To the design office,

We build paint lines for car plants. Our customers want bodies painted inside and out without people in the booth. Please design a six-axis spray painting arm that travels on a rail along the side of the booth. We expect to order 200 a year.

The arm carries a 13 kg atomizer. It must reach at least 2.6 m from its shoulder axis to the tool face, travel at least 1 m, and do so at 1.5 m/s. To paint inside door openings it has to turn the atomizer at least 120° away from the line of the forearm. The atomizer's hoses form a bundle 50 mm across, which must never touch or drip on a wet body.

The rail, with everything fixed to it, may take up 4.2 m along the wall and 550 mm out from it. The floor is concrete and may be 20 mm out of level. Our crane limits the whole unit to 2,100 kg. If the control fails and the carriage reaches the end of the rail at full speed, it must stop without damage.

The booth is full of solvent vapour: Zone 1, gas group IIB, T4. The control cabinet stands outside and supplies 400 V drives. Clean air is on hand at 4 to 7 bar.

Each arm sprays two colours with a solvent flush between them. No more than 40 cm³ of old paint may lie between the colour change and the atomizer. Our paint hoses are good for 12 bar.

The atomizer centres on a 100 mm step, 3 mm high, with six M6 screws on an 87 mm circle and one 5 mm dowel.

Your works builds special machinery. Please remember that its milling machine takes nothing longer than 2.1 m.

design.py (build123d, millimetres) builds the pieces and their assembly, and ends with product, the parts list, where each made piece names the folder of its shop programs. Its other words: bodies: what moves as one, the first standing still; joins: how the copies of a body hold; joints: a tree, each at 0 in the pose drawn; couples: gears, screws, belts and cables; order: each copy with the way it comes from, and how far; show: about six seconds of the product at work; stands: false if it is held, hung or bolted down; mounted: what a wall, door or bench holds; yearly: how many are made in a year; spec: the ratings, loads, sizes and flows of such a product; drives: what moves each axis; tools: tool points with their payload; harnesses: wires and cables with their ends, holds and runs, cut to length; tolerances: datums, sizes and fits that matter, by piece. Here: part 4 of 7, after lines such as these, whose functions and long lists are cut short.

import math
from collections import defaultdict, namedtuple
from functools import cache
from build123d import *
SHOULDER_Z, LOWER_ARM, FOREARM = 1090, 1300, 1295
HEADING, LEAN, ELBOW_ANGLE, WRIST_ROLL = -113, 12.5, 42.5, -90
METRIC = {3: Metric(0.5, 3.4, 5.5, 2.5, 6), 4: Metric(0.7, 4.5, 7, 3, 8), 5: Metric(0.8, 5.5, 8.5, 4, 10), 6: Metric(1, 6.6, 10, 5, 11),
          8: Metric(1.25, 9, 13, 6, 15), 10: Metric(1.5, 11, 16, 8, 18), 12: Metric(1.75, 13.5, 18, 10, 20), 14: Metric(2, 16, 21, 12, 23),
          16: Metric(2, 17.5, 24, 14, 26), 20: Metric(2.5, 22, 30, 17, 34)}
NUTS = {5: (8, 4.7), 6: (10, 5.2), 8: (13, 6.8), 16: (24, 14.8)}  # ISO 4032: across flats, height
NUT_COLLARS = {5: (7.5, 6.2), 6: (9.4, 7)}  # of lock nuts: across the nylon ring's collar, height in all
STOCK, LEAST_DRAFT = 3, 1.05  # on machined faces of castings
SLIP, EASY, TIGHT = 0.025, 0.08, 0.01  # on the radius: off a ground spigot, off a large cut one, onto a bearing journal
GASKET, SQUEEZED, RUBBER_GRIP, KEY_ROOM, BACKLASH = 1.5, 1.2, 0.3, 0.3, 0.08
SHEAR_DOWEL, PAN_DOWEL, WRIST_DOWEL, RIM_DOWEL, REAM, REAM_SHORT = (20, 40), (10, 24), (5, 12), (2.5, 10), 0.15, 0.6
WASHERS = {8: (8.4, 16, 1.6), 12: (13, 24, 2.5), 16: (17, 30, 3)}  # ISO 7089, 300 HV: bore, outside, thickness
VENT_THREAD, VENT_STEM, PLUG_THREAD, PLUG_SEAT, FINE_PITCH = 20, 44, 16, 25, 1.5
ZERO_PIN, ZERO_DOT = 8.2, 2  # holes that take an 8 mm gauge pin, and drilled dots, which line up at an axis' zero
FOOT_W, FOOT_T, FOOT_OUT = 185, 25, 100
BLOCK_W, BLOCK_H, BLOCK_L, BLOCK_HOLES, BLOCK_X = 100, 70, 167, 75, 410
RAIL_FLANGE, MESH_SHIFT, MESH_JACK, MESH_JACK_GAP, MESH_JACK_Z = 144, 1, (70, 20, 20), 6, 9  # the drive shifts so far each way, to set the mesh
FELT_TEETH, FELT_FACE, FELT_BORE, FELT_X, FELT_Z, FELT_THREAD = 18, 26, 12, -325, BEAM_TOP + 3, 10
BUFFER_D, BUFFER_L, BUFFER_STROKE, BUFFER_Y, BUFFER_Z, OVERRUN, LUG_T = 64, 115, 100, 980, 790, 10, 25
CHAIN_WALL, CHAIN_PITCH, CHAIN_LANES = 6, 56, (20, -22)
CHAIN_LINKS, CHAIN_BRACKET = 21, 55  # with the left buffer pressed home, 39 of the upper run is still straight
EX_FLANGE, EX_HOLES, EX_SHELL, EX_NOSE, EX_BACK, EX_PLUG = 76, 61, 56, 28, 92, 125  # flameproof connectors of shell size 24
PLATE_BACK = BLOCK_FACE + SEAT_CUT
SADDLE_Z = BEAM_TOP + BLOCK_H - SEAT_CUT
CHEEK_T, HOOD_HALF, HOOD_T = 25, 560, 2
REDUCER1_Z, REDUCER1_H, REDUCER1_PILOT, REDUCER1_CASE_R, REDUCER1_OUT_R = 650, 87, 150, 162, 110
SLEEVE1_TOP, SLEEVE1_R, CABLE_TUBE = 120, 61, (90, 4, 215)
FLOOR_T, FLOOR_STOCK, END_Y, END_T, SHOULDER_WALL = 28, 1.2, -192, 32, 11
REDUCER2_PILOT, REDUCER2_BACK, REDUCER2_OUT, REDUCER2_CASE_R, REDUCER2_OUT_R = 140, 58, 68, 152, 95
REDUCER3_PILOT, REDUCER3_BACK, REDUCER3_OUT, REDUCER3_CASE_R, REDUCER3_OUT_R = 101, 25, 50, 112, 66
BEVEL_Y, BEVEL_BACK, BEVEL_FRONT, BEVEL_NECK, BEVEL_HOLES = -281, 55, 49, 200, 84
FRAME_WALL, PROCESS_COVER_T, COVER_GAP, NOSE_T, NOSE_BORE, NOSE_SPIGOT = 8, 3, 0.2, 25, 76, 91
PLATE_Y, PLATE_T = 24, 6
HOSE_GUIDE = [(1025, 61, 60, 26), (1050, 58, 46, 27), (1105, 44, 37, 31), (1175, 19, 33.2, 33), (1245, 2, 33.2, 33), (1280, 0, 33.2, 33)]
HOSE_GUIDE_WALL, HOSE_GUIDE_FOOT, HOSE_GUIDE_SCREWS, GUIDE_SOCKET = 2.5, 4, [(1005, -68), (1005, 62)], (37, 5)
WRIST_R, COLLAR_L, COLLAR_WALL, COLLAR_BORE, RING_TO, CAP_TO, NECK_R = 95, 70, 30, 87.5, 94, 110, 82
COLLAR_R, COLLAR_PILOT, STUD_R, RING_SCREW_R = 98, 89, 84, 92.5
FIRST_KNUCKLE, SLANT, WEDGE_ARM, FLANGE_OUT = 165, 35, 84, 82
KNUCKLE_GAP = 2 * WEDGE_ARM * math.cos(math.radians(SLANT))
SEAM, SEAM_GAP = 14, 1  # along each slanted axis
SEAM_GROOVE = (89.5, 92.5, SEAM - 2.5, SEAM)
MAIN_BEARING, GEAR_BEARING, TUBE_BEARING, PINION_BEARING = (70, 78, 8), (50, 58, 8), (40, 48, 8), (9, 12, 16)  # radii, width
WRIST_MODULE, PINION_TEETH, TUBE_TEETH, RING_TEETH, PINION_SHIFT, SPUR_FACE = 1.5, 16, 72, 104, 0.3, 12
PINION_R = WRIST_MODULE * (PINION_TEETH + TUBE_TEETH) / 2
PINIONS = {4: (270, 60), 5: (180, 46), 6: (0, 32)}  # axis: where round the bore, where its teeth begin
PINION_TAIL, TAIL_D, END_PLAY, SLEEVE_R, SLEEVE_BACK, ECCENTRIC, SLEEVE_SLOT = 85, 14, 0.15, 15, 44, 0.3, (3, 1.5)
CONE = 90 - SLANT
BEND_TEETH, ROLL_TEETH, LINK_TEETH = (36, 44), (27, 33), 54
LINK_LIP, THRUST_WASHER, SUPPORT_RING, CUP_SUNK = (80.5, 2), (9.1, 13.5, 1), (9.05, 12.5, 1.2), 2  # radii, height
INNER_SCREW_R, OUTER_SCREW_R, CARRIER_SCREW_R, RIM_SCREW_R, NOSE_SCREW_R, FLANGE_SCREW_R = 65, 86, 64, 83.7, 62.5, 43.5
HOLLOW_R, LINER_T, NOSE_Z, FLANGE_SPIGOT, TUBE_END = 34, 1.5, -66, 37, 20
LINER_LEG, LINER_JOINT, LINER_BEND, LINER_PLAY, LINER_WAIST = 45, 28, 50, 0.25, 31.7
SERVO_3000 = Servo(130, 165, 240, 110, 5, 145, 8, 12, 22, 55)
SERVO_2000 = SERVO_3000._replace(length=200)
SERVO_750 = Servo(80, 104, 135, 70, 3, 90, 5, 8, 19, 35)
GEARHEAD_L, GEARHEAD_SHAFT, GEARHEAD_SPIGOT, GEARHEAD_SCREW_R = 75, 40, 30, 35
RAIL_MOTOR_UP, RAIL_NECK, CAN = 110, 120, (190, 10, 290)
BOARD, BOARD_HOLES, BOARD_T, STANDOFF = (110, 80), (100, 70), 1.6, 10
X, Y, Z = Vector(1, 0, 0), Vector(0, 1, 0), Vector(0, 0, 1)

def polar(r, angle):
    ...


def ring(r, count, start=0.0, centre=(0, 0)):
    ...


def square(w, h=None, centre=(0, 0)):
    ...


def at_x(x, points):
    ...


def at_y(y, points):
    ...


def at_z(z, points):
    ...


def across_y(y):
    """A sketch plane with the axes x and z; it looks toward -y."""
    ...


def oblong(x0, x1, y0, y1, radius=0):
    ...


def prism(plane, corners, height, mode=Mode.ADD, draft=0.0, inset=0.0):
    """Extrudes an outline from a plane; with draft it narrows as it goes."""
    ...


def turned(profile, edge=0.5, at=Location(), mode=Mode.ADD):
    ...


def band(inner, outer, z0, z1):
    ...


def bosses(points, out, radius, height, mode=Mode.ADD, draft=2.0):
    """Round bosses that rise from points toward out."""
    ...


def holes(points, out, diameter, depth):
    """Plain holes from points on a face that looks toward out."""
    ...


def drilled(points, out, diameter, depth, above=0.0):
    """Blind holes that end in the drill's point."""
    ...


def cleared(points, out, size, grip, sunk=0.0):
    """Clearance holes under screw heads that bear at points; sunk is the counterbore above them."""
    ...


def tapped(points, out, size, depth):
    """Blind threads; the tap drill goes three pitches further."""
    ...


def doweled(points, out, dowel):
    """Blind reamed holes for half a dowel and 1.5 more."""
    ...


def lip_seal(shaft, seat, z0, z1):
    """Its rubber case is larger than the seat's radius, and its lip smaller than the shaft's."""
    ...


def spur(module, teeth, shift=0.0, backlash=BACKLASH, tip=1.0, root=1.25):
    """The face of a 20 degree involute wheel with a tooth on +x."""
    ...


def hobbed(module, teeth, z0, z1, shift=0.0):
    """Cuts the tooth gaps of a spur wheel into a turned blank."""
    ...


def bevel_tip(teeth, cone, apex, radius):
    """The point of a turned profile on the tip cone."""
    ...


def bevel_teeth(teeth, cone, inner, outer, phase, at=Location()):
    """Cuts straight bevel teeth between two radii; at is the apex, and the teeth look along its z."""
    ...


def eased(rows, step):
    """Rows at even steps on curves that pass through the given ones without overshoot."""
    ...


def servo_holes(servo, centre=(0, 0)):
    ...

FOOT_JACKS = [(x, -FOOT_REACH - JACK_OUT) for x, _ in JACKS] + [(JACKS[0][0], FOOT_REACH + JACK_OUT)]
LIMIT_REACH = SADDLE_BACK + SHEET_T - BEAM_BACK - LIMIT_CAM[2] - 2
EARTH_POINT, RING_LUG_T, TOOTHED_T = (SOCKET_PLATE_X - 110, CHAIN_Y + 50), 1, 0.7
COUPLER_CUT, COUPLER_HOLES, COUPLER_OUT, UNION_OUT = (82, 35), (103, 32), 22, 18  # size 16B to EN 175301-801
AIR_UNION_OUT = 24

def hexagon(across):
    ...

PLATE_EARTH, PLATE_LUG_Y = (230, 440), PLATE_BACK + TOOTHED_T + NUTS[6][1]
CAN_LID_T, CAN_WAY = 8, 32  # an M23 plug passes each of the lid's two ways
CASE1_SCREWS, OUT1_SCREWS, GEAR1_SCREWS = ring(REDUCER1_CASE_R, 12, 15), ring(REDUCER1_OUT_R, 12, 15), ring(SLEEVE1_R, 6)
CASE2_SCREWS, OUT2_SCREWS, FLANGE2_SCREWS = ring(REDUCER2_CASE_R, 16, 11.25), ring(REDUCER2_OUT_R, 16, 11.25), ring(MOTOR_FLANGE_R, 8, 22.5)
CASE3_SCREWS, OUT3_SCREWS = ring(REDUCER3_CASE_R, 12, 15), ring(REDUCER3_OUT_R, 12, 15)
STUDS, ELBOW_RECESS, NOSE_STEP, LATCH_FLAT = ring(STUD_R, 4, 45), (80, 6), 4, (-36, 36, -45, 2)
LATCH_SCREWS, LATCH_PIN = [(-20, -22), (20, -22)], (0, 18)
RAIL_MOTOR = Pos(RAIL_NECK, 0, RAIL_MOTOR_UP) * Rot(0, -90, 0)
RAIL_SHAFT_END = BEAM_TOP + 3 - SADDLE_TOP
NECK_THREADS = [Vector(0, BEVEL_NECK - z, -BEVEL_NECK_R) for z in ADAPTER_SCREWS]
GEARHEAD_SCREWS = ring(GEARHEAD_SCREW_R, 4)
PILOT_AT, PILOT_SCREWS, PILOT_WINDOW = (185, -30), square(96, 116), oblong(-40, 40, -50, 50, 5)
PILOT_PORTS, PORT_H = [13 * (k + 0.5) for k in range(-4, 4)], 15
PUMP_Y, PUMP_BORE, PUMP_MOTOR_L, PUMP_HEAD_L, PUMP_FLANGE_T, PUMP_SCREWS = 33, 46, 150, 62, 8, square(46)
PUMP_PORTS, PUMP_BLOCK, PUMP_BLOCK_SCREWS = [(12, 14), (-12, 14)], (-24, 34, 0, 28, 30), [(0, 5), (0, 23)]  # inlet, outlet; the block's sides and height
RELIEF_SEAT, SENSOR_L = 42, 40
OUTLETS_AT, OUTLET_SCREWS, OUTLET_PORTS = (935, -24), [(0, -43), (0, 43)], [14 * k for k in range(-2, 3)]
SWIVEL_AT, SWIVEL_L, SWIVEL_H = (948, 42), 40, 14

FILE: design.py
@cache
def make_pressure_sensor():
    """The pump's drive reads it, and stops at 8 bar."""
    with BuildPart() as piece:
        turned([(0, -7), (4, -7), (4, 0), (8, 0), (8, SENSOR_L - 6), (4, SENSOR_L - 6), (4, SENSOR_L), (0, SENSOR_L)])
        prism(Plane.XY, hexagon(17), 8)
    return piece.part


@cache
def make_pilot_valves():
    """Its gasketed plate shuts a window in the motor box's lid: coils and plug hang inside, the air ports stand outside."""
    with BuildPart() as piece:
        prism(Plane.XY, oblong(-55, 55, -65, 65, 5), 5)
        prism(Plane.XY.offset(5), oblong(-35, 35, -52, 52, 2), 20)
        prism(Plane.XY, PILOT_WINDOW, -38, inset=1)
        cleared(at_z(5, PILOT_SCREWS), Z, 4, 5)
    return piece.part


@cache
def make_dosing_pump():
    """Its flange seals on the motor box's bulkhead: the motor lies inside, the pump outside, and a drained lantern parts them."""
    with BuildPart() as piece:
        prism(Plane.XY, oblong(-29, 29, -29, 29, 5), PUMP_FLANGE_T)
        turned([(0, -PUMP_MOTOR_L), (PUMP_BORE / 2 - EASY, -PUMP_MOTOR_L), (PUMP_BORE / 2 - EASY, 1), (18, 1), (18, 24), (28, 24), (28, PUMP_HEAD_L), (0, PUMP_HEAD_L)], 1)
        holes([(18, 0, 16)], X, 6, 12)
        holes(at_z(PUMP_HEAD_L, PUMP_PORTS), Z, 5, 12)
        tapped(at_z(PUMP_HEAD_L, PUMP_BLOCK_SCREWS), Z, 4, 12)
        cleared(at_z(PUMP_FLANGE_T, PUMP_SCREWS), Z, 5, PUMP_FLANGE_T)
    return piece.part


@cache
def make_tool_outlets():
    """The atomizer's own hoses plug in here: dump return, trigger and dump pilots, atomizing and shaping air. Each outlet turns with its hose as the wrist rolls."""
    with BuildPart() as piece:
        prism(Plane.XY, oblong(-15, 15, -49, 49, 3), 5)
        prism(Plane.XY.offset(5), oblong(-15, 15, -37, 37), 20)
        bosses(at_x(15, [(y, PORT_H) for y in OUTLET_PORTS]), X, 6.5, UNION_OUT, draft=0)
        holes(at_x(-15, [(y, PORT_H) for y in OUTLET_PORTS[:3]]), -X, 4, 30 + UNION_OUT)
        holes(at_x(-15, [(y, PORT_H) for y in OUTLET_PORTS[3:]]), -X, 6, 30 + UNION_OUT)
        cleared(at_z(5, OUTLET_SCREWS), Z, 5, 5)
    return piece.part


def stud_union(radius):
    turned(band(0, 3, -PLATE_T, 1))
    prism(Plane.XY, hexagon(12), SWIVEL_H)
    turned(band(0, radius, -SWIVEL_L / 2, SWIVEL_L / 2), 1, Pos(0, 0, SWIVEL_H) * Rot(0, 90, 0))
    holes([(SWIVEL_L / 2, 0, SWIVEL_H)], X, 4, SWIVEL_L)


@cache
def make_paint_swivel():
    """The arm's paint outlet. The atomizer brings its own hose, which goes through the hollow wrist and turns here as the wrist rolls"""
    with BuildPart() as piece:
        stud_union(8)
    return piece.part


@cache
def make_purge_union():
    """Behind the lower arm's hatch: from here a tube leads the purge air up into the head"""
    with BuildPart() as piece:
        stud_union(7)
    return piece.part


def guide_loft(wall):
    sections = [Wire([Edge.make_ellipse(wide + wall, high + wall, Plane((x, y, 0), Z, X))]) for x, y, wide, high in eased(HOSE_GUIDE, 20)]
    return Solid.make_loft(sections)


@cache
def make_hose_guide():
    """A funnel that gathers the atomizer's hoses over the process plate, and leads them between the shafts and couplings into the wrist's collar."""
    (mouth, middle, *_), (end, *_), top = HOSE_GUIDE[0], HOSE_GUIDE[-1], PLATE_Y + PLATE_T
    (x, low), (_, high) = HOSE_GUIDE_SCREWS
    with BuildPart() as piece:
        add(guide_loft(HOSE_GUIDE_WALL), clean=False)
        prism(Plane.XY.offset(low - 8), [(x - 12, top), (mouth + 5, top), (mouth + 5, middle - 2), (mouth + 1, middle - 2), (mouth + 1, top + HOSE_GUIDE_FOOT), (x - 12, top + HOSE_GUIDE_FOOT)],
              high - low + 16)
        add(guide_loft(0), clean=False, mode=Mode.SUBTRACT)
        turned(band(HOLLOW_R - 0.5, GUIDE_SOCKET[0] - LINER_PLAY, end - 4, FOREARM + GUIDE_SOCKET[1] - 1), at=Rot(0, 90, 0))
        cleared(at_y(top + HOSE_GUIDE_FOOT, HOSE_GUIDE_SCREWS), Y, 5, HOSE_GUIDE_FOOT)
    return piece.part


def catch():
    """Screwed to the frame; its pin stands in a hole of the cover."""
    prism(Plane.XY, [(-30, -34, 4), (30, -34, 4), (30, -10, 4), (9, 27, 4), (-9, 27, 4), (-30, -10, 4)], 3)
    turned([(0, -13), (4, -13), (4, -4.5), (7, -4.5), (7, 1), (0, 1)], 0.5, Pos(*LATCH_PIN))
    cleared(at_z(3, LATCH_SCREWS), Z, 4, 3)


@cache
def make_cover_catch():
    with BuildPart() as piece:
        catch()
    return piece.part


@cache
def make_cover_latch():
    """Its lever lifts the pin, and the cover swings off the two catches below; drawn shut and in one"""
    with BuildPart() as piece:
        catch()
        prism(across_y(0), [(-28, 2), (32, 2), (40, 10, 4), (36, 27, 8), (-46, 30, 2), (-46, 23, 2), (18, 20, 4), (18, 8, 4), (-28, 8)], 14)
    return piece.part


# ======== Hollow wrist

RING_SCREWS, INNER_SCREWS, CARRIER_SCREWS = ring(RING_SCREW_R, 8, 22.5), ring(INNER_SCREW_R, 8, 22.5), ring(CARRIER_SCREW_R, 8, 22.5)
OUTER_SCREWS = [polar(OUTER_SCREW_R, side * angle) for angle in (70, 114, 158) for side in (-1, 1)]
RIM_SCREWS, NOSE_SCREWS, FLANGE_SCREWS, TOOL_THREADS = ring(RIM_SCREW_R, 8), ring(NOSE_SCREW_R, 6, 30), ring(FLANGE_SCREW_R, 6), ring(FLANGE_SCREW_R, 6, 30)
INNER_DOWELS, CARRIER_DOWELS, RIM_DOWELS = ring(INNER_SCREW_R, 2, 90), ring(CARRIER_SCREW_R, 2), ring(RIM_SCREW_R, 2, 22.5)
OUTER_DOWELS = ring(OUTER_SCREW_R - 1, 2, 90)
SLEEVES = [Rot(0, 0, angle) * Pos(PINION_R, ECCENTRIC) for angle, _ in PINIONS.values()]
POCKET_Z, POCKET_H, POCKET_CUTTER = 10, 16, 63
POCKETS = ring(STUD_R - 8.5 + POCKET_CUTTER / 2, 4, 45)
CARRIER_Z = PINIONS[4][1] + SPUR_FACE + 1
NECK_Z = RING_TO - MAIN_BEARING[2]
NEEDLES, NEEDLE_RACE_R, OUTER_HEADS = (90, 110), 44, -31
CLEAR_R = 54  # the housings' bore round the gears
SHOULDER_STEP, GEAR_ROOM, SLEEVE_PLAY, BOND, MILLED_BOND = 2.5, 3, 0.02, 0.03, 0.07
LIP_ROOM = (2 * LINK_LIP[0] + 0.6, LINK_LIP[1] + 0.3)
# Pairs of dots that stand side by side at the zero of axes 4, 5 and 6: place and the way they face
DOTS = {"Seal cap": [(Vector(*polar(-85, WRIST_ROLL), CAP_TO), Z)],
        "Inner housing": [(Vector(-NECK_R, 0, CAP_TO + 4 - FIRST_KNUCKLE), -X), ((Rot(0, SLANT, 0) * Pos(0, -94.7, 8)).position, -Y)],
        "Wedge housing": [((Rot(0, SLANT, 0) * Pos(0, -94.8, 24)).position, -Y)],
        "Nose cap": [(Vector(*polar(61, 45), NOSE_Z - 12), -Z)], "Tool flange": [(Vector(*polar(47, 45), -FLANGE_OUT), -Z)]}
GREASE_PLUG = Vector(16.5, -WRIST_R, KNUCKLE_GAP / 2)
# Grooves for retaining rings: floor, journal, from, to
SUPPORT_Z = -SLEEVE_BACK - THRUST_WASHER[2] - END_PLAY - SUPPORT_RING[2]
PINION_GROOVE = (PINION_BEARING[0] - 0.5, PINION_BEARING[0], SUPPORT_Z - 1.3, SUPPORT_Z)  # DIN 471, 18 x 1.2
IDLER_GROOVE, TUBE_GROOVE = ((49.1, GEAR_BEARING[0] + TIGHT, z, z + 1.3) for z in (SEAM - 1.3, RING_TO))


def zero_dots(name):
    for point, out in DOTS[name]:
        drilled([point], out, ZERO_DOT, 1, above=1)


@cache
def make_wrist_collar():
    """Carries the three pinions and the innermost tube, keeps the liner in and takes the hose guide's end; its nuts lie in pockets."""
    seat, mouth, lip = TUBE_BEARING[1] + BOND, HOLLOW_R - 1, TUBE_END - LINER_T - 1
    with BuildPart() as piece:
        turned([(mouth, GUIDE_SOCKET[1]), GUIDE_SOCKET, (GUIDE_SOCKET[0], 0), (NOSE_SPIGOT, 0), (NOSE_SPIGOT, -3.5), (COLLAR_R, -3.5), (COLLAR_R, COLLAR_L), (COLLAR_PILOT, COLLAR_L), (COLLAR_PILOT, COLLAR_L - 2.5),
                (COLLAR_BORE, COLLAR_L - 2.5), (COLLAR_BORE, COLLAR_WALL), (seat, COLLAR_WALL), (seat, COLLAR_WALL - 8), (seat - SHOULDER_STEP, COLLAR_WALL - 8),
                (seat - SHOULDER_STEP, lip), (mouth, lip)])
        holes([at.position for at in SLEEVES], -Z, 2 * SLEEVE_R, COLLAR_WALL)
        holes(at_z(POCKET_Z, POCKETS), -Z, POCKET_CUTTER, POCKET_H)
        cleared(at_z(POCKET_Z, STUDS), Z, 8, POCKET_Z)
        cleared(at_z(5, RING_SCREWS), -Z, 4, COLLAR_L, sunk=10)
        for angle, _ in PINIONS.values():
            holes([(*polar(COLLAR_R, angle), COLLAR_WALL / 2)], Vector(*polar(1, angle)), 5, 20)
    return piece.part


@cache
def make_bearing_ring():
    seat, lip = MAIN_BEARING[1], COLLAR_PILOT - EASY
    with BuildPart() as piece:
        turned([(COLLAR_BORE, COLLAR_L - 2), (lip, COLLAR_L - 2), (lip, COLLAR_L), (COLLAR_R, COLLAR_L), (COLLAR_R, RING_TO), (seat, RING_TO), (seat, NECK_Z),
                (seat - SHOULDER_STEP, NECK_Z), (seat - SHOULDER_STEP, NECK_Z - 4), (COLLAR_BORE, NECK_Z - 4)], 0.4)
        cleared(at_z(RING_TO, RING_SCREWS), Z, 4, RING_TO - COLLAR_L)
    return piece.part


@cache
def make_seal_cap():
    with BuildPart() as piece:
        turned([(75.5, RING_TO), (COLLAR_R, RING_TO), (COLLAR_R, CAP_TO - 4), (88, CAP_TO - 4), (88, CAP_TO), (80, CAP_TO), (80, CAP_TO - 7), (75.5, CAP_TO - 7)])
        holes(at_z(CAP_TO, RING_SCREWS), Z, 4, CAP_TO - RING_TO)
        zero_dots("Seal cap")
    return piece.part


@cache
def make_eccentric_sleeve():
    """Turning it by its slot sets the pinion's backlash; it reaches back into the forearm, to spread the two bearings"""
    wide, deep = SLEEVE_SLOT
    with BuildPart() as piece:
        turned(band(0, SLEEVE_R - SLEEVE_PLAY, -SLEEVE_BACK, COLLAR_WALL))
        holes([(0, -ECCENTRIC, COLLAR_WALL)], Z, 2 * PINION_BEARING[1], COLLAR_WALL + SLEEVE_BACK)
        prism(Plane.XY.offset(-SLEEVE_BACK), oblong(-SLEEVE_R, SLEEVE_R, -wide / 2, wide / 2), deep, Mode.SUBTRACT)
    return piece.part


def wrist_pinion(axis):
    start, journal, tip = PINIONS[axis][1], PINION_BEARING[0], WRIST_MODULE * (PINION_TEETH / 2 + 1 + PINION_SHIFT)
    edge, shoulder = PINION_GROOVE[2] - 1.6, COLLAR_WALL + THRUST_WASHER[2] + END_PLAY
    turned([(0, -PINION_TAIL), (TAIL_D / 2, -PINION_TAIL), (TAIL_D / 2, edge - 2), (journal, edge), (journal, shoulder),
            (journal + 1.4, shoulder), (journal + 1.4, start), (tip, start), (tip, start + SPUR_FACE), (0, start + SPUR_FACE)])
    turned(band(*PINION_GROOVE), 0, mode=Mode.SUBTRACT)
    hobbed(WRIST_MODULE, PINION_TEETH, start, start + SPUR_FACE, PINION_SHIFT)


@cache
def make_roll_pinion():
    with BuildPart() as piece:
        wrist_pinion(4)
    return piece.part


@cache
def make_bend_pinion():
    with BuildPart() as piece:
        wrist_pinion(5)
    return piece.part


@cache
def make_tool_pinion():
    with BuildPart() as piece:
        wrist_pinion(6)
    return piece.part


def ring_gear_bore():
    return Rot(0, 0, 180 / RING_TEETH) * spur(WRIST_MODULE, RING_TEETH, PINION_SHIFT, backlash=-BACKLASH, tip=1.25, root=0.65)


@cache
def make_ring_gear():
    with BuildPart() as piece:
        turned(band(0, COLLAR_BORE - 0.7, PINIONS[4][1], CARRIER_Z), 0.3)
        extrude(ring_gear_bore(), amount=CARRIER_Z, dir=Z, mode=Mode.SUBTRACT)
        tapped(at_z(CARRIER_Z, RIM_SCREWS), Z, 3, 7)
        doweled(at_z(CARRIER_Z, RIM_DOWELS), Z, RIM_DOWEL)
    return piece.part


@cache
def make_ring_carrier():
    """Joins the ring gear to the inner housing and clamps two bearings"""
    with BuildPart() as piece:
        turned([(55.7, CARRIER_Z), (COLLAR_BORE - 0.7, CARRIER_Z), (COLLAR_BORE - 0.7, CARRIER_Z + 5), (73, CARRIER_Z + 5), (73, NECK_Z), (55.7, NECK_Z)], 0.3)
        cleared(at_z(CARRIER_Z + 5, RIM_SCREWS), Z, 3, 5)
        cleared(at_z(CARRIER_Z + 5, CARRIER_SCREWS), -Z, 4, NECK_Z - CARRIER_Z, sunk=5)
        holes(at_z(CARRIER_Z, RIM_DOWELS), -Z, RIM_DOWEL[0], 5)
        holes(at_z(CARRIER_Z, CARRIER_DOWELS), -Z, WRIST_DOWEL[0], NECK_Z - CARRIER_Z)
    return piece.part


TUBE_TIP = WRIST_MODULE * (TUBE_TEETH / 2 + 1 - PINION_SHIFT)
Bevel = namedtuple("Bevel", "teeth cone inner outer phase at")
BEND_TUBE_BEVEL = Bevel(BEND_TEETH[0], CONE, 44.2, 49, 0.5, Pos(0, 0, FIRST_KNUCKLE))
TOOL_TUBE_BEVEL = Bevel(ROLL_TEETH[0], CONE, HOLLOW_R, 39.8, 0.5, Pos(0, 0, FIRST_KNUCKLE))
FLANGE_BEVEL = TOOL_TUBE_BEVEL._replace(at=Location())
WEDGE_CROWN = Bevel(BEND_TEETH[1], 90, 53.5, 60.5, 0, Rot(180, 0, 0))
IDLER_CROWN = Bevel(ROLL_TEETH[1], 90, 41, 49.8, 0, Rot(180, 0, 0))
IDLER_BEVEL = Bevel(ROLL_TEETH[1], CONE, 41, 50, 0.25, Pos(0, 0, WEDGE_ARM))
LINK_BEVEL = Bevel(LINK_TEETH, CONE, 73, 81, 0.25, Pos(0, 0, WEDGE_ARM))


def tips(bevel):
    """The outer and the inner corner of a blank's tip cone."""
    way = Plane(bevel.at).z_dir.Z
    return [(r, bevel.at.position.Z + way * bevel_tip(bevel.teeth, bevel.cone, 0, r)[1]) for r in (bevel.outer, bevel.inner)]


@cache
def make_bend_tube():
    """Axis 5: spur teeth behind, bevel teeth in front"""
    start, journal, bevel = PINIONS[5][1], GEAR_BEARING[0] + TIGHT, BEND_TUBE_BEVEL
    with BuildPart() as piece:
        turned([(NEEDLE_RACE_R, start), (TUBE_TIP, start), (TUBE_TIP, start + SPUR_FACE), (51.5, start + SPUR_FACE), (51.5, NECK_Z), (journal, NECK_Z), (journal, RING_TO + 4),
                (bevel.outer, RING_TO + 6), *tips(bevel), (bevel.inner, NEEDLES[1] + 6), (42.5, NEEDLES[1] + 6), (42.5, NEEDLES[1]), (NEEDLE_RACE_R, NEEDLES[1])], 0.3)
        turned(band(*TUBE_GROOVE), 0, mode=Mode.SUBTRACT)
        hobbed(WRIST_MODULE, TUBE_TEETH, start, start + SPUR_FACE, -PINION_SHIFT)
        bevel_teeth(*bevel)
    return piece.part


@cache
def make_tool_tube():
    """Axis 6: spur teeth behind, bevel teeth in front"""
    start, journal, bevel = PINIONS[6][1], TUBE_BEARING[0] + TIGHT, TOOL_TUBE_BEVEL
    with BuildPart() as piece:
        turned([(HOLLOW_R, TUBE_END), (journal, TUBE_END), (journal, COLLAR_WALL), (42.5, COLLAR_WALL), (42.5, start), (TUBE_TIP, start), (TUBE_TIP, start + SPUR_FACE),
                (41.5, start + SPUR_FACE), (41.5, NEEDLES[0]), (40, NEEDLES[0]), (40, NEEDLES[1] + 1), (bevel.outer, NEEDLES[1] + 2), *tips(bevel)], 0.3)
        hobbed(WRIST_MODULE, TUBE_TEETH, start, start + SPUR_FACE, -PINION_SHIFT)
        bevel_teeth(*bevel)
    return piece.part


@cache
def make_idler_gear():
    """Passes axis 6 through one slanted joint"""
    journal, seat = GEAR_BEARING[0] + TIGHT, SEAM + GEAR_BEARING[2]
    with BuildPart() as piece:
        turned([*tips(IDLER_CROWN)[::-1], (IDLER_CROWN.outer, SEAM - 4.5), (journal, SEAM - 4), (journal, seat), (52, seat), (52, seat + 5), (IDLER_BEVEL.outer, seat + 7),
                *tips(IDLER_BEVEL)], 0)
        turned(band(*IDLER_GROOVE), 0, mode=Mode.SUBTRACT)
        bevel_teeth(*IDLER_CROWN)
        bevel_teeth(*IDLER_BEVEL)
    return piece.part


def wedge_ring(crown):
    """Screwed to the wedge: carries a main bearing's inner ring and clamps an idler's bearing."""
    journal, seat = MAIN_BEARING[0] + TIGHT, SEAM - MAIN_BEARING[2]
    rim = [*tips(WEDGE_CROWN)[::-1], (WEDGE_CROWN.outer, 3)] if crown else [(WEDGE_CROWN.inner, 3)]
    turned([*rim, (73, 3), (73, seat), (journal, seat), (journal, SEAM - 0.5), (journal - 0.5, SEAM), (55.5, SEAM), (WEDGE_CROWN.inner, SEAM - 2)], 0)
    cleared(at_z(3, INNER_SCREWS), -Z, 4, SEAM)
    holes(at_z(3, INNER_DOWELS), -Z, WRIST_DOWEL[0], SEAM)


@cache
def make_wedge_gear():
    with BuildPart() as piece:
        wedge_ring(True)
        bevel_teeth(*WEDGE_CROWN)
    return piece.part


@cache
def make_wedge_ring():
    with BuildPart() as piece:
        wedge_ring(False)
    return piece.part


@cache
def make_link_gear():
    """One on the inner and one on the outer housing couple the two slanted joints. Its lip centres it on the main bearing's outer ring"""
    pilot, (lip, deep) = MAIN_BEARING[1] + BOND, LINK_LIP
    with BuildPart() as piece:
        turned([(75.5, SEAM), (pilot, SEAM), (pilot, SEAM - deep + 0.3), (pilot + 0.3, SEAM - deep), (lip, SEAM - deep), (lip, SEAM), (90, SEAM),
                (90, SEAM + 4.5), (89.5, SEAM + 5), (LINK_BEVEL.outer, SEAM + 5), *tips(LINK_BEVEL), (LINK_BEVEL.inner, SEAM + 2.5)], 0)
        bevel_teeth(*LINK_BEVEL)
        holes(at_z(SEAM + 5, OUTER_SCREWS), Z, 4, 5)
        holes(at_z(SEAM + 5, OUTER_DOWELS), Z, WRIST_DOWEL[0], 5)
    return piece.part


def ball_profile(inner):
    """From the ball's front edge through the bore to its rear edge."""
    back = NECK_Z - FIRST_KNUCKLE if inner else NOSE_Z
    seat, shoulder, journal, edge = back + GEAR_BEARING[2], CAP_TO + 1 - FIRST_KNUCKLE, MAIN_BEARING[0] + TIGHT, math.sqrt(WRIST_R ** 2 - NOSE_Z ** 2)
    bore = [(edge, -NOSE_Z), (CLEAR_R, -NOSE_Z), (CLEAR_R, seat + 1.5), (CLEAR_R + 1.5, seat), (GEAR_BEARING[1], seat), (GEAR_BEARING[1], back + 0.5), (GEAR_BEARING[1] + 0.5, back)]
    neck = [(journal - 0.5, back), (journal, back + 0.5), (journal, seat), (72.2, seat), (73, seat + 3), (73, shoulder), (NECK_R, shoulder), (NECK_R, -math.sqrt(WRIST_R ** 2 - NECK_R ** 2))]
    return bore + (neck if inner else [(edge, back)])


def ball_housing(profile):
    """A ball that is turned about the wrist's axis, then cut and bored on the slanted one."""
    slanted, corners = Plane(Rot(0, SLANT, 0)), [Vector(r, 0, z) for r, z in profile]
    revolve(Face(Wire([*Wire.make_polygon(corners, close=False).edges(), Edge.make_three_point_arc(corners[-1], (WRIST_R, 0, 0), corners[0])])), Axis.Z)
    split(bisect_by=slanted.offset(SEAM), keep=Keep.BOTTOM)
    holes([slanted.offset(SEAM).origin], slanted.z_dir, 2 * (MAIN_BEARING[1] + MILLED_BOND), MAIN_BEARING[2])
    holes([slanted.offset(SEAM).origin], slanted.z_dir, *LIP_ROOM)
    holes([slanted.offset(SEAM).origin], slanted.z_dir, 2 * (MAIN_BEARING[1] - SHOULDER_STEP), SEAM + GEAR_ROOM)
    turned(band(*SEAM_GROOVE), 0, slanted.location, Mode.SUBTRACT)
    heads = [slanted.from_local_coords(p) for p in at_z(OUTER_HEADS, OUTER_SCREWS)]
    cleared(heads, -slanted.z_dir, 4, SEAM - OUTER_HEADS)
    holes(heads, slanted.z_dir, 10, 30)
    doweled([slanted.from_local_coords(p) for p in at_z(SEAM, OUTER_DOWELS)], slanted.z_dir, WRIST_DOWEL)


@cache
def make_inner_housing():
    with BuildPart() as piece:
        ball_housing(ball_profile(True))
        tapped(at_z(NECK_Z - FIRST_KNUCKLE, CARRIER_SCREWS), -Z, 4, 10)
        doweled(at_z(NECK_Z - FIRST_KNUCKLE, CARRIER_DOWELS), -Z, WRIST_DOWEL)
        zero_dots("Inner housing")
    return piece.part


@cache
def make_outer_housing():
    with BuildPart() as piece:
        ball_housing(ball_profile(False))
        tapped(at_z(NOSE_Z, NOSE_SCREWS), -Z, 3, 9)
    return piece.part


WEDGE_FACES = [Plane(Rot(0, SLANT, 0)), Plane(Pos(0, 0, KNUCKLE_GAP) * Rot(180, 0, 0) * Rot(0, SLANT, 0))]
WEDGE_R, WEDGE_BACK, WEDGE_BORE_TO, WEDGE_STOCK = 94.5, (-68, 101), 62, 2
WEDGE_GROOVES = [(72.3, 90.7, SEAM + 7), (72.3, 82.5, 37)]  # radii and floor, for the link gears
WEDGE_FULL = 1.5  # its ends are oval toward the long side, to keep a wall between the cast skin and the grooves


@cache
def wedge_outside():
    low, high = WEDGE_BACK
    a, b = (face.offset(SEAM - WEDGE_STOCK) for face in WEDGE_FACES)
    with BuildPart() as body:
        with BuildSketch(a), Locations((WEDGE_FULL, 0)):
            Ellipse(WEDGE_R + WEDGE_FULL, WEDGE_R)
        with BuildSketch(Plane((((low + high) / 2), 0, KNUCKLE_GAP / 2))):
            Ellipse((high - low) / 2, WRIST_R)
        with BuildSketch(Plane(b.origin, b.x_dir, -b.z_dir)), Locations((WEDGE_FULL, 0)):
            Ellipse(WEDGE_R + WEDGE_FULL, WEDGE_R)
        loft()
    return body.part


@cache
def wedge_room(stock=0.0):
    with BuildPart() as room:
        for face in WEDGE_FACES:
            turned(band(0, CLEAR_R - STOCK, -15, WEDGE_BORE_TO - STOCK), 0, face.location)
        with Locations((34, 0, KNUCKLE_GAP / 2)):
            Sphere(49 - stock)
    return room.part


@cache
def make_wedge_housing():
    with BuildPart() as piece:
        add(wedge_outside())
        add(wedge_room(), mode=Mode.SUBTRACT)
        for face in WEDGE_FACES:
            (spigot, wide, step), (_, narrow, floor) = WEDGE_GROOVES
            turned([(0, 0), (100, 0), (100, SEAM + SEAM_GAP), (wide, SEAM + SEAM_GAP), (wide, step), (narrow, step), (narrow, floor), (spigot, floor), (spigot, SEAM),
                    (GEAR_BEARING[1], SEAM), (GEAR_BEARING[1], SEAM + GEAR_BEARING[2]), (CLEAR_R + 1.5, SEAM + GEAR_BEARING[2]), (CLEAR_R + 1.5, WEDGE_BORE_TO), (0, WEDGE_BORE_TO)],
                   0, face.location, Mode.SUBTRACT)
            tapped([face.from_local_coords((*p, SEAM)) for p in INNER_SCREWS], -face.z_dir, 4, 10.5)
            doweled([face.from_local_coords((*p, SEAM)) for p in INNER_DOWELS], -face.z_dir, WRIST_DOWEL)
        holes([GREASE_PLUG - Y], -Y, 6, 10)
        holes([GREASE_PLUG], -Y, 5, 58)
        zero_dots("Wedge housing")
    return piece.part


@cache
def make_flange_gear():
    journal, seat = GEAR_BEARING[0] + TIGHT, NOSE_Z + GEAR_BEARING[2]
    with BuildPart() as piece:
        turned([(HOLLOW_R, NOSE_Z - 3), (FLANGE_SPIGOT - SLIP, NOSE_Z - 3), (FLANGE_SPIGOT - SLIP, NOSE_Z), (journal, NOSE_Z), (journal, seat), (52.5, seat), (52.5, seat + 9), (FLANGE_BEVEL.outer, seat + 9),
                *tips(FLANGE_BEVEL)], 0.3)
        bevel_teeth(*FLANGE_BEVEL)
        tapped(at_z(NOSE_Z, FLANGE_SCREWS), -Z, 4, 10.5)
    return piece.part


@cache
def make_tool_flange():
    """The atomizer centres on its 100 mm step, with one dowel and six M6."""
    face = -FLANGE_OUT
    with BuildPart() as piece:
        turned([(HOLLOW_R + 0.2, face), (50, face), (50, face + 3), (53, face + 3), (53, NOSE_Z), (FLANGE_SPIGOT, NOSE_Z), (FLANGE_SPIGOT, NOSE_Z - 4.6), (HOLLOW_R + 0.2, NOSE_Z - 4.6)])
        cleared(at_z(face + 5, FLANGE_SCREWS), -Z, 4, FLANGE_OUT, sunk=5)
        holes(at_z(face, TOOL_THREADS), -Z, 6, FLANGE_OUT + NOSE_Z)
        holes(at_z(face, [polar(FLANGE_SCREW_R, 15)]), -Z, WRIST_DOWEL[0], FLANGE_OUT + NOSE_Z)
        zero_dots("Tool flange")
    return piece.part


@cache
def make_nose_cap():
    with BuildPart() as piece:
        turned([(57, NOSE_Z - 12), (66.5, NOSE_Z - 12), (68, NOSE_Z - 9), (68, NOSE_Z), (55.5, NOSE_Z), (55.5, NOSE_Z - 7), (57, NOSE_Z - 7)])
        cleared(at_z(NOSE_Z - 8.5, NOSE_SCREWS), -Z, 3, 9, sunk=4)
        zero_dots("Nose cap")
    return piece.part


def liner(collar, end):
    bore, fit, rim = HOLLOW_R - LINER_T, HOLLOW_R + 4 * TIGHT, HOLLOW_R + 2.5
    turned([(bore, collar - LINER_T), (rim, collar - LINER_T), (rim, collar), (fit, collar), (fit, end), (bore, end)], 0.3)


@cache
def make_long_liner():
    """The first of the liners that close the hoses' way off from the gears, from collar to flange"""
    with BuildPart() as piece:
        liner(TUBE_END, FIRST_KNUCKLE - LINER_LEG)
    return piece.part


@cache
def make_short_liner():
    with BuildPart() as piece:
        liner(NOSE_Z - 3, -LINER_LEG)
    return piece.part


@cache
def make_knuckle_liner():
    """An elbow under the bevel mesh of one knuckle. Both gears turn round its legs with a gap seal, and its bend keeps it from turning"""
    bore, leg, collar = HOLLOW_R - LINER_T, HOLLOW_R - LINER_PLAY, IDLER_BEVEL.inner - LINER_PLAY
    mitre, start, end, throat = Plane(Rot(0, SLANT / 2, 0)), LINER_PLAY - LINER_LEG, LINER_JOINT - LINER_PLAY, LINER_WAIST - LINER_T
    with BuildPart() as piece:
        turned([(bore, start), (leg, start), (leg, -33), (LINER_WAIST, -30), (LINER_WAIST, 15), (throat, 15), (throat, -33)], 0)
        split(bisect_by=mitre, keep=Keep.BOTTOM)
        with BuildPart():
            turned([(throat, -15), (LINER_WAIST, -15), (LINER_WAIST, 11), (collar, 14), (collar, end), (bore, end), (throat, 14)], at=Rot(0, SLANT, 0))
            split(bisect_by=mitre)
    return piece.part

@cache
def make_wedge_liner():
    """Two of these, bonded mouth to mouth and by their tabs to the housing, lead the hoses round the idlers' mesh; the idlers turn round their collars"""
    bore, outside, collar = HOLLOW_R - LINER_T, HOLLOW_R + 1, IDLER_BEVEL.inner - LINER_PLAY
    straight = WEDGE_ARM - LINER_BEND * math.tan(math.radians(SLANT))
    with BuildPart() as piece:
        turned([(bore, LINER_JOINT), (collar, LINER_JOINT), (collar, straight - 6), (outside, straight - 2), (outside, straight), (bore, straight)], 0)
        revolve(Plane.XY.offset(straight) * Face(Wire.make_circle(outside), [Wire.make_circle(bore)]), Axis((-LINER_BEND, 0, straight), -Y), SLANT)
        prism(Plane.XY.offset(WEDGE_BORE_TO), oblong(bore - 0.5, CLEAR_R - 2, -9, 9), -3)
    return piece.part


def bearing_ring(sizes, outer):
    """One ring of a bearing, standing on z = 0; the rolling elements go with the outer one."""
    bore, outside, width = sizes
    race = (outside - bore) * 0.36
    groove = [(bore + race, width / 2 - race / 2), (bore + race / 2, width / 2), (bore + race, width / 2 + race / 2)]
    if outer:
        turned([(bore + race + 0.04, 0.3), (outside - race, 0.3), (outside - race, 0), (outside, 0), (outside, width), (outside - race, width),
                (outside - race, width - 0.3), (bore + race + 0.04, width - 0.3), *((r + 0.04, z) for r, z in groove[::-1])], 0.5)
    else:
        turned([(bore, 0), (bore + race, 0), *groove, (bore + race, width), (bore, width)], 0.5)


@cache
def make_main_bearing_inner():
    with BuildPart() as piece:
        bearing_ring(MAIN_BEARING, False)
    return piece.part


@cache
def make_main_bearing_outer():
    with BuildPart() as piece:
        bearing_ring(MAIN_BEARING, True)
    return piece.part


@cache
def make_gear_bearing_inner():
    with BuildPart() as piece:
        bearing_ring(GEAR_BEARING, False)
    return piece.part


@cache
def make_gear_bearing_outer():
    with BuildPart() as piece:
        bearing_ring(GEAR_BEARING, True)
    return piece.part


@cache
def make_tube_bearing_inner():
    with BuildPart() as piece:
        bearing_ring(TUBE_BEARING, False)
    return piece.part


@cache
def make_tube_bearing_outer():
    with BuildPart() as piece:
        bearing_ring(TUBE_BEARING, True)
    return piece.part


@cache
def make_needle_cup():
    bore, outside, width = PINION_BEARING
    with BuildPart() as piece:
        turned(band(bore + 2 * TIGHT, outside + 3 * TIGHT, 0, width), 0.3)
    return piece.part


@cache
def make_pinion_snap_ring():
    """DIN 471, 18 x 1.2"""
    floor = PINION_GROOVE[0]
    with BuildPart() as piece:
        with BuildSketch(Plane.XY.offset(0.05)):
            Circle(floor + 2.4)
            with Locations((floor + 1.5, 0)):
                RectangleRounded(4.8, 10, 1.5)
            Circle(floor, mode=Mode.SUBTRACT)
            with Locations((floor + 1.5, 0)):
                Rectangle(6, 2, mode=Mode.SUBTRACT)
                with Locations((0, -3), (0, 3)):
                    Circle(1, mode=Mode.SUBTRACT)
        extrude(amount=1.2)
    return piece.part


@cache
def make_thrust_washer():
    """One on each end of a sleeve locates the pinion, clear of the needle cups"""
    bore, outside, thick = THRUST_WASHER
    with BuildPart() as piece:
        turned(band(bore, outside, 0, thick), 0)
    return piece.part


@cache
def make_support_ring():
    """DIN 988"""
    bore, outside, thick = SUPPORT_RING
    with BuildPart() as piece:
        turned(band(bore, outside, 0, thick), 0)
    return piece.part


@cache
def make_gear_snap_ring():
    with BuildPart() as piece:
        turned(band(IDLER_GROOVE[0], 52.5, 0.05, 1.25), 0)
        prism(Plane.XY, oblong(0, 55, -2, 2), 2, Mode.SUBTRACT)
    return piece.part


@cache
def make_needle_cage():
    with BuildPart() as piece:
        turned(band(40.01, 43.97, NEEDLES[0] + 0.1, NEEDLES[1] - 0.1))
    return piece.part


@cache
def make_neck_seal():
    with BuildPart() as piece:
        lip_seal(73, 80, CAP_TO - 7, CAP_TO)
    return piece.part


@cache
def make_flange_seal():
    with BuildPart() as piece:
        lip_seal(53, 57, NOSE_Z - 12, NOSE_Z - 7)
    return piece.part


@cache
def make_seam_seal():
    """Its heel sits in the ball housing's groove, and its thin lip wipes the wedge's hard-anodised face."""
    (inner, outer, floor, _), tip = SEAM_GROOVE, SEAM + SEAM_GAP + RUBBER_GRIP
    with BuildPart() as piece:
        turned([(inner, floor), (outer + 0.1, floor), (outer + 0.1, floor + 1.3), (inner + 1, floor + 1.3), (outer + 0.4, tip - 0.4), (outer, tip), (inner, floor + 1.4)], 0)
    return piece.part


# ======== Standard fasteners

@cache
def make_cap_screw(size, length):
    """ISO 4762"""
    head = METRIC[size].head / 2
    with BuildPart() as piece:
        turned([(0, -length), (size / 2, -length), (size / 2, 0), (head, 0), (head, size), (0, size)], min(0.12 * size, 0.6))
        prism(Plane.XY.offset(size), hexagon(METRIC[size].key), -0.55 * size, Mode.SUBTRACT)
    return piece.part


@cache
def make_set_screw(size, length):
    """ISO 4026"""
    with BuildPart() as piece:
        turned(band(0, size / 2, -length, 0))
        prism(Plane.XY, hexagon(size / 2), -size / 2, Mode.SUBTRACT)
    return piece.part


@cache
def make_screw_plug():
    """DIN 908"""
    with BuildPart() as piece:
        turned([(0, -12), (PLUG_THREAD / 2, -12), (PLUG_THREAD / 2, 0), (10.5, 0), (10.5, 3), (0, 3)])
        prism(Plane.XY.offset(3), hexagon(8), -7.5, Mode.SUBTRACT)
    return piece.part


@cache
def make_stud(size, length):
    with BuildPart() as piece:
        turned(band(0, size / 2, -length, 0))
    return piece.part


@cache
def make_levelling_bolt(size, length):
    """ISO 4017"""
    with BuildPart() as piece:
        prism(Plane.XY, hexagon(NUTS[size][0]), 0.625 * size)
        turned(band(0, size / 2, -length, 1))
    return piece.part


@cache
def make_dowel(size, length):
    """ISO 2338"""
    with BuildPart() as piece:
        turned(band(0, size / 2, 0, length), size / 10)
    return piece.part


@cache
def make_bonded_pin(size, length):
    with BuildPart() as piece:
        turned(band(0, size / 2 - SLIP, 0, length), size / 10)
    return piece.part


@cache
def make_washer(size):
    bore, outside, thick = WASHERS[size]
    with BuildPart() as piece:
        turned(band(bore / 2, outside / 2, 0, thick), 0)
    return piece.part


@cache
def make_toothed_washer():
    """DIN 6798 A, M6; it bites through the paint."""
    with BuildPart() as piece:
        prism(Plane.XY, [polar(5.5 - k % 2, 15 * k) for k in range(24)], TOOTHED_T)
        holes([(0, 0, 1)], Z, 6.4, 1)
    return piece.part


@cache
def make_nut(size):
    across, high = NUTS[size]
    with BuildPart() as piece:
        prism(Plane.XY, hexagon(across), high)
        holes([(0, 0, high)], Z, size, high)
    return piece.part


@cache
def make_lock_nut(size):
    (across, hexagon_high), (collar, high) = NUTS[size], NUT_COLLARS[size]
    with BuildPart() as piece:
        prism(Plane.XY, hexagon(across), hexagon_high)
        turned(band(0, collar / 2, 1, high))
        holes([(0, 0, high)], Z, size, high)
    return piece.part


# ======== Where the links stand

WORLD = Location()
TURNED = Pos(0, 0, SHOULDER_Z) * Rot(0, 0, HEADING)
ARM = TURNED * Rot(0, -LEAN, 0)
FORE = ARM * Pos(0, 0, LOWER_ARM) * Rot(0, ELBOW_ANGLE, 0)
NOSE = FORE * Pos(FOREARM, 0, 0) * Rot(0, 90, 0)
INNER = NOSE * Pos(0, 0, FIRST_KNUCKLE) * Rot(0, 0, WRIST_ROLL)
OUTER = INNER * Pos(0, 0, KNUCKLE_GAP) * Rot(180, 0, 0)
KNUCKLE_A, KNUCKLE_B = INNER * Rot(0, SLANT, 0), OUTER * Rot(0, SLANT, 0)


# ======== Pieces

WHITE, ORANGE, BLACK, HARD_ANODISED, BLUE, PLASTIC = "#ece8e1 paint", "#dc4f28 paint", "#1f1e1d paint", "#1f1e1d anodised", "#2b3f9a paint", "#332f2d plastic"
S355, SHEET_STEEL, CAST_ALUMINIUM, BAR_ALUMINIUM, SHEET_ALUMINIUM = "structural steel S355", "steel DC01", "aluminium A356", "aluminium 6061-T6", "aluminium 5052-H32"
GEAR_STEEL, STAINLESS = "alloy steel 42CrMo4", "stainless steel 304"
PIECES = {}


def made(material, finish, *names):
    PIECES.update({name: {"folder": name.lower().replace(" ", "_"), "material": material, "finish": finish} for name in names})


def bought(sold_as, finish, grams, **more):
    """One unit; grams names its parts."""
    PIECES.update({name: {"bought": sold_as, "finish": finish, "grams": mass, **more} for name, mass in grams.items()})


def threads(name, points, out, size, depth, male=False, pitch=None):
    PIECES[name].setdefault("threads", []).extend(
        {"male": male, "d": size, "pitch": pitch or METRIC[size].pitch, "from": listed(p), "to": listed(Vector(p) - out * depth)} for p in points)


def listed(vector):
    return [round(v, 6) for v in Vector(vector)]


def spot(frame, *point):
    return listed(Plane(frame).from_local_coords(Vector(*point)))


def toward(frame, way):
    return listed(Plane(frame).from_local_coords(Vector(way)) - frame.position)


ORIGIN = [Vector(0, 0, 0)]
made(S355, ORANGE, "Front web", "Left front web", "Rear web", "Sole", "Diaphragm", "Top bar", "Left top bar", "Foot plate", "Foot gusset", "Buffer lug",
     "Splice plate", "Tapped splice plate", "Limit cam")
made(S355, "steel", "Guide pad", "Ledge")
made(S355, "zinc steel", "Levelling bar", "Shaft end washer")
made(S355, BLACK, "Carriage plate", "Saddle", "Cheek", "Clamp outrigger")
made(SHEET_STEEL, ORANGE, "Chain tray")
made(SHEET_STEEL, BLACK, "Front shield", "Hood", "Connector panel", "Socket plate")
made(SHEET_STEEL, "#4d4641 paint", "Cable duct")
made("steel C45", "steel", "Rack")
made("ductile iron", WHITE, "Pedestal")
made(CAST_ALUMINIUM, WHITE, "Shoulder housing", "Shoulder cover", "Lower arm", "Forearm frame")
made(CAST_ALUMINIUM, BLUE, "Elbow guard")
made(CAST_ALUMINIUM, "aluminium", "Motor box")
made(CAST_ALUMINIUM, HARD_ANODISED, "Wedge housing")
made(BAR_ALUMINIUM, BLACK, "Gear pan")
made(BAR_ALUMINIUM, WHITE, "Elbow cap", "Wrist collar", "Motor can")
made(BAR_ALUMINIUM, "aluminium", "Motor flange", "Motor adapter", "Purge manifold", "Ring carrier")
made(BAR_ALUMINIUM, HARD_ANODISED, "Bearing ring", "Seal cap", "Inner housing", "Outer housing", "Nose cap")
made(SHEET_ALUMINIUM, WHITE, "Motor hatch", "Hub cover", "Can lid")
made(SHEET_ALUMINIUM, "aluminium", "Box lid", "Process plate", "Board shelf")
made(GEAR_STEEL, "steel", "Rail pinion", "Turn pinion", "Centre gear", "Idler gear", "Wedge gear", "Wedge ring", "Link gear", "Flange gear", "Eccentric sleeve")
made("case-hardening steel 16MnCr5", "steel", "Roll pinion", "Bend pinion", "Tool pinion", "Bend tube", "Tool tube")  # needles run on them
made("nitriding steel 31CrMoV9", "steel", "Ring gear")  # too thin a ring to quench
made("steel C45", "blackened steel", "Stop block", "Shoulder stop block", "Elbow stop block")
made(STAINLESS, "stainless steel", "Hose bracket", "Clamp hanger", "Clamp stay", "Valve block", "Sync mark")
made(STAINLESS, "blackened steel", "Tool flange")
made("acetal (POM)", PLASTIC, "Shoulder clamp half", "Bracket clamp half", "Arm clamp half")
made("rubber FKM", "#8a8580 rubber", "Cover gasket", "Hatch gasket", "Hub gasket", "Box gasket")
made("PTFE", "white plastic", "Long liner", "Short liner")
made("PA12", "white plastic", "Knuckle liner", "Wedge liner")
made("PP", "#ece8e1 plastic", "Process cover")
made(S355, "blackened steel", "Drive shaft", "Cable tube")
made("FR4", "green", "Measuring board")
made(S355, BLACK, "Buffer strut", "Shear web")
made(S355, "zinc steel", "Mesh jack", "Setting block")
made(STAINLESS, "stainless steel", "Partition", "Plug bracket", "Pump block")
made("phosphor bronze", "bronze", "Thrust washer")
made("PA12", "white plastic", "Hose guide")

bought("ball guide size 55, rail 3600 long with two blocks", "steel", {"Lower guide": 50000, "Lower block": 4300})
bought("ball guide size 55, rail 2280 long with two blocks", "steel", {"Upper guide": 32000, "Upper block": 4300})
bought("AC servo motor 400 V 2 kW 9.5 Nm, peak 28.5 Nm, to 4000 rpm, flange 130, resolver and 24 V brake", BLACK, {"Servo stator": 7200, "Servo rotor": 2300})
bought("AC servo motor 400 V 3 kW 14 Nm, peak 42 Nm, to 4000 rpm, flange 130, resolver and 24 V brake", BLACK, {"Turn stator": 9200, "Turn rotor": 2900})
bought("AC servo motor 400 V 4.5 kW 28 Nm, peak 71 Nm, to 3500 rpm, flange 180, resolver and 24 V brake", BLACK, {"Shoulder stator": 18500, "Shoulder rotor": 6500})
bought("AC servo motor 400 V 750 W 2.4 Nm, peak 7.2 Nm, to 5000 rpm, flange 80, resolver and 24 V brake", BLACK, {"Wrist stator": 2400, "Wrist rotor": 700})
bought("right-angle planetary gearbox 10:1, 120 Nm, peak 250 Nm, input with clamp hub", "grey paint", {"Rail gearbox case": 8500, "Rail gearbox output": 2400, "Rail gearbox input": 800})
bought("hollow cycloidal reducer size 200C, 34.86:1, 1960 Nm, with main bearings and seal", "blackened steel",
       {"Turn reducer case": 18000, "Turn reducer output": 32000, "Turn reducer input": 6000})
bought("cycloidal reducer size 500N, 185:1, 4900 Nm, with main bearings, seal and input clamp hub", "blackened steel",
       {"Shoulder reducer case": 22000, "Shoulder reducer output": 33000, "Shoulder reducer input": 2000})
bought("cycloidal reducer size 160N, 156:1, 1600 Nm, with main bearings and seal", "blackened steel",
       {"Elbow reducer case": 9000, "Elbow reducer output": 11500, "Elbow reducer input": 600})
bought("spiral bevel gearbox 1:1, 45 Nm, round input neck, clamp hubs at input and output", "grey paint", {"Bevel gearbox case": 4800, "Bevel gearbox output": 1200, "Bevel gearbox input": 1100})
bought("planetary gearbox size 80, 7:1, input with clamp hub", "aluminium", {"Roll gearhead case": 1200, "Roll gearhead output": 450, "Roll gearhead input": 150})
bought("planetary gearbox size 80, 10:1, input with clamp hub", "aluminium", {"Gearhead case": 1200, "Gearhead output": 450, "Gearhead input": 150})
bought("servo jaw coupling size 19, 26 Nm, with clamp hubs, bores 20 and 20", "aluminium", {"Motor coupling": 115})
bought("servo jaw coupling size 19, 26 Nm, with clamp hubs, bores 20 and 14", "aluminium", {"Wrist coupling": 125})
bought("crossed roller bearing 140 x 156 x 8", "steel", {"Main bearing inner": 80, "Main bearing outer": 130})
bought("crossed roller bearing 100 x 116 x 8", "steel", {"Gear bearing inner": 60, "Gear bearing outer": 100})
bought("crossed roller bearing 80 x 96 x 8", "steel", {"Tube bearing inner": 45, "Tube bearing outer": 75})
bought("drawn cup needle roller bearing HK 1816, 18 x 24 x 16", "steel", {"Needle cup": 18})
bought("drawn cup needle roller bearing HK 1816-2RS, 18 x 24 x 16, sealed", "steel", {"Sealed needle cup": 17})
bought("retaining ring DIN 471 18 x 1.2, for an 18 mm shaft", "blackened steel", {"Pinion snap ring": 1.2}, material="spring steel", flexible=True)
bought("hardened support washer DIN 988 S 18 x 25 x 1.2", "steel", {"Support ring": 2.2})
bought("retaining ring for a 100 mm shaft, light spiral series", "blackened steel", {"Gear snap ring": 10}, material="spring steel", flexible=True)
bought("toothed lock washer DIN 6798 A 6.4", "zinc steel", {"Toothed washer": 0.25})
PIECES.update({"Clamp washer": {"bought": "ISO7089 M8"}, "Cap ring": {"bought": "ORING 165x3", "material": "rubber FKM"}})
bought("needle roller bearing cage K 80 x 88 x 20", "steel", {"Needle cage": 75})
bought("FKM lip seal 146 x 160 x 7, lip faced with PTFE", "black rubber", {"Neck seal": 40}, material="rubber FKM")
bought("FKM lip seal 106 x 114 x 5, lip faced with PTFE", "black rubber", {"Flange seal": 12}, material="rubber FKM")
bought("FKM axial lip seal 179 x 185 x 3.8, lip faced with PTFE", "black rubber", {"Seam seal": 6}, material="rubber FKM")
bought("FKM lip seal 90 x 110 x 12, ISO 6194", "black rubber", {"Tube seal": 60}, material="rubber FKM")
bought("FKM lip seal 60 x 80 x 8, ISO 6194", "black rubber", {"Input seal": 30}, material="rubber FKM")
for where, hole, mass in (("Floor", 82, 180), ("Inlet", 62, 60), ("Outlet", 38, 20), ("Box", 36, 20), ("Can", CAN_WAY, 20)):
    bought(f"split multi-cable sealing grommet for a {hole} mm hole", "black rubber", {f"{where} grommet": mass}, material="rubber FKM")
bought("hydraulic shock absorber M64 x 2, stroke 100, 3400 J, with lock nut", "blackened steel", {"Buffer": 3700, "Buffer nut": 90})
bought("polyurethane damper pad 32 x 54 x 25, 95 Shore A", "black rubber", {"Damper": 52}, material="TPU")
bought("polyurethane damper pad 32 x 30 x 25, 95 Shore A", "black rubber", {"Elbow damper": 29}, material="TPU")
bought("inductive proximity sensor M12 x 1, range 4 mm, NAMUR 8.2 V, Ex ia, with lock nut", "stainless steel", {"Limit switch": 30, "Limit switch nut": 4})
bought(f"antistatic energy chain 125 x 70, bend radius 125, {CHAIN_LINKS} links of {CHAIN_PITCH}, with end brackets", "black plastic", {"Chain lower run": 850, "Chain upper run": 2150}, material="PA6")
bought("heavy-duty bulkhead connector 16B for intrinsically safe circuits, Ex ia, 40 contacts, 90 V", BLUE, {"Panel connector": 260})
bought("flameproof connector Ex db IIB T4 Gb, shell size 24, with barrier glands and locked ring, 40 contacts and a leading earth contact with a multiple terminal, 500 V 16 A",
       HARD_ANODISED, {"Flameproof socket": 620, "Flameproof plug": 700})
bought("felt lubricating pinion, module 3, 18 teeth, on a hollow axle M10", "steel", {"Felt axle": 110})
bought("felt lubricating pinion, module 3, 18 teeth, on a hollow axle M10", "grey felt", {"Felt pinion": 25}, material="felt")
bought("automatic lubricator 60 ml, Ex ia, with silicone-free gear grease and M10 adapter", "white plastic", {"Lubricator": 120})
bought("bulkhead hose union M14 with lock nut", "stainless steel", {"Hose union": 35, "Union nut": 4})
bought("bulkhead hose union M22 with lock nut, for 12 mm", "stainless steel", {"Air union": 120, "Air union nut": 10})
bought("push-in hose fitting M6, for 6 mm", "stainless steel", {"Push in fitting": 9})
bought("push-in hose fitting M6 with non-return valve, for 6 mm", "stainless steel", {"Check fitting": 10})
bought("straight hose union, push-in for 6 mm, on an M6 stud", "brass", {"Purge union": 45})
bought("air diffuser with push-in connection and M6 stud", "brass", {"Purge nozzle": 15})
for name, plug, mass in (("Vent valve", "inside", 140), ("Can vent valve", "outside", 110)):
    bought(f"purge vent M20, opens at 5 mbar, with spark arrestor, 1.5 mbar pressure switch and flow switch, Ex ia, M8 plug {plug}", "stainless steel", {name: mass})
bought("screw plug DIN 908 M16 x 1.5 with sealing ring", "zinc steel", {"Screw plug": 22})
bought("eye bolt DIN 580 M16", "zinc steel", {"Eye bolt": 280})
bought("bulkhead grease nipple M8 for 4 mm tube", "zinc steel", {"Grease nipple": 15})
bought("flanged elbow for corrugated conduit 68", PLASTIC, {"Elbow fitting": 380}, material="PA6")
bought("flanged fitting for corrugated conduit 68", PLASTIC, {"Large fitting": 90}, material="PA6")
bought("flanged fitting for corrugated conduit 44", PLASTIC, {"Small fitting": 50}, material="PA6")
bought("flanged 45 degree fitting for corrugated conduit 68", PLASTIC, {"Large bent fitting": 140}, material="PA6")
bought("flanged 45 degree fitting for corrugated conduit 44", PLASTIC, {"Small bent fitting": 80}, material="PA6")
bought("screw-fixed cable tie mount", "black plastic", {"Tie mount": 6}, material="PA6")
bought("hexagon spacer M3 x 10, male and female", "brass", {"Board spacer": 2})
bought("air-piloted colour change valve, M12 cartridge with PTFE seat", "stainless steel", {"Colour valve": 80})
bought("through-wall valve terminal 24 V 10 W, CAN, six 3/2 valves, a supply tapping and two air regulators of 600 Nl/min", "black plastic", {"Pilot valves": 1000})
bought("gear dosing pump 3 cm3 with face-sealed ports, bulkhead flange and servo drive 48 V 100 W with Ex ia sensor input", "stainless steel", {"Dosing pump": 2100})
bought("balanced paint relief valve with vented spring, opens at 10 bar whatever its back pressure, M12 cartridge with PTFE seat", "stainless steel", {"Relief valve": 65})
bought("flush pressure sensor 0 to 25 bar, Ex ia, M8 thread and M8 plug", "stainless steel", {"Pressure sensor": 45})
bought("five-way push-in hose connector with rotary outlets, for 4, 6 and 8 mm", "stainless steel", {"Tool outlets": 450})
bought("rotary hose union, push-in for 6 mm, on an M6 stud", "stainless steel", {"Paint swivel": 60})
bought("toggle latch with pin", "blackened steel", {"Cover latch": 90})
bought("cover catch with pin", "stainless steel", {"Cover catch": 60})

threads("Foot plate", at_z(FOOT_T, FOOT_JACKS), Z, 16, FOOT_T)
threads("Carriage plate", at_y(PLATE_BACK, [PLATE_EARTH]), Y, 6, 11)
threads("Forearm frame", at_x(FOREARM, STUDS), X, 8, 15)
threads("Mesh jack", [(0, MESH_JACK[1] / 2, MESH_JACK_Z)], Y, 8, MESH_JACK[1])
threads("Lower block", at_z(BLOCK_H, square(BLOCK_HOLES)), Z, 12, 18)
threads("Upper block", at_z(BLOCK_H, square(BLOCK_HOLES)), Z, 12, 18)
threads("Turn rotor", [(0, 0, SERVO_3000.reach)], Z, 8, 18)
threads("Rail gearbox case", [spot(RAIL_MOTOR, *p) for p in servo_holes(SERVO_2000)], X, 8, 15)
threads("Rail gearbox output", [(0, 0, RAIL_SHAFT_END + 0.5)], -Z, 8, 18)
threads("Turn reducer case", at_z(0, CASE1_SCREWS), -Z, 12, 24)
threads("Turn reducer output", at_z(REDUCER1_H, OUT1_SCREWS), Z, 12, 24)
threads("Turn reducer input", at_z(SLEEVE1_TOP, GEAR1_SCREWS), Z, 6, 14)
threads("Shoulder reducer case", at_z(-REDUCER2_BACK, FLANGE2_SCREWS), -Z, 10, 20)
threads("Shoulder reducer output", at_z(REDUCER2_OUT, OUT2_SCREWS), Z, 16, 30)
threads("Elbow reducer output", at_z(REDUCER3_OUT, OUT3_SCREWS), Z, 12, 25)
threads("Bevel gearbox case", NECK_THREADS, -Z, 8, 17)
threads("Bevel gearbox case", at_z(-BEVEL_BACK, square(BEVEL_HOLES)), -Z, 8, 18)
for gearhead in ("Roll gearhead case", "Gearhead case"):
    threads(gearhead, at_z(-GEARHEAD_L, servo_holes(SERVO_750)), -Z, 5, 14)
    threads(gearhead, at_z(0, GEARHEAD_SCREWS), Z, 6, 13)
for fitting, size, length in (("Push in fitting", 6, 5), ("Eye bolt", 16, 27), ("Grease nipple", 8, CHEEK_T), ("Board spacer", 3, 6),
                              ("Colour valve", 12, 10), ("Purge nozzle", 6, 5), ("Paint swivel", 6, PLATE_T), ("Purge union", 6, PLATE_T), ("Check fitting", 6, 5),
                              ("Relief valve", 12, 10), ("Pressure sensor", 8, 7), ("Lubricator", FELT_THREAD, 10)):
    threads(fitting, ORIGIN, Z, size, length, male=True)
threads("Board spacer", [(0, 0, STANDOFF)], Z, 3, 7.5)
threads("Dosing pump", at_z(PUMP_HEAD_L, PUMP_BLOCK_SCREWS), Z, 4, 12)
threads("Felt axle", [(0, 0, SADDLE_Z - FELT_Z)], -Z, FELT_THREAD, 12, male=True)
threads("Flameproof socket", [(0, 0, EX_NOSE)], Z, EX_SHELL, EX_NOSE - 7, male=True, pitch=2)
threads("Flameproof plug", [(0, 0, EX_NOSE)], Z, EX_SHELL, EX_NOSE - 11, pitch=2)
threads("Hose union", ORIGIN, Z, 14, 12, male=True, pitch=1)
threads("Union nut", ORIGIN, -Z, 14, 5, pitch=1)
for fitting, size, length in (("Vent valve", VENT_THREAD, END_T), ("Can vent valve", VENT_THREAD, CAN[1]), ("Screw plug", PLUG_THREAD, 12)):
    threads(fitting, ORIGIN, Z, size, length, male=True, pitch=FINE_PITCH)
for fitting, size, pitch, length, nut in (("Air union", 22, FINE_PITCH, AIR_UNION_OUT, 5), ("Buffer", BUFFER_D, 2, 175, 10), ("Limit switch", 12, 1, LIMIT_REACH, 4)):
    threads(fitting, ORIGIN, Z, size, length, male=True, pitch=pitch)
    threads(f"{fitting} nut", ORIGIN, -Z, size, nut, pitch=pitch)


# ======== Copies, bodies, joins and the order of assembly

PLACES, BODIES, JOINS = defaultdict(list), defaultdict(list), []
ALONG_X, ALONG_Y, AGAINST_Y = Rot(0, 90, 0), Rot(-90, 0, 0), Rot(90, 0, 0)
X_UP = Plane(origin=(0, 0, 0), x_dir=Z, z_dir=Y).location
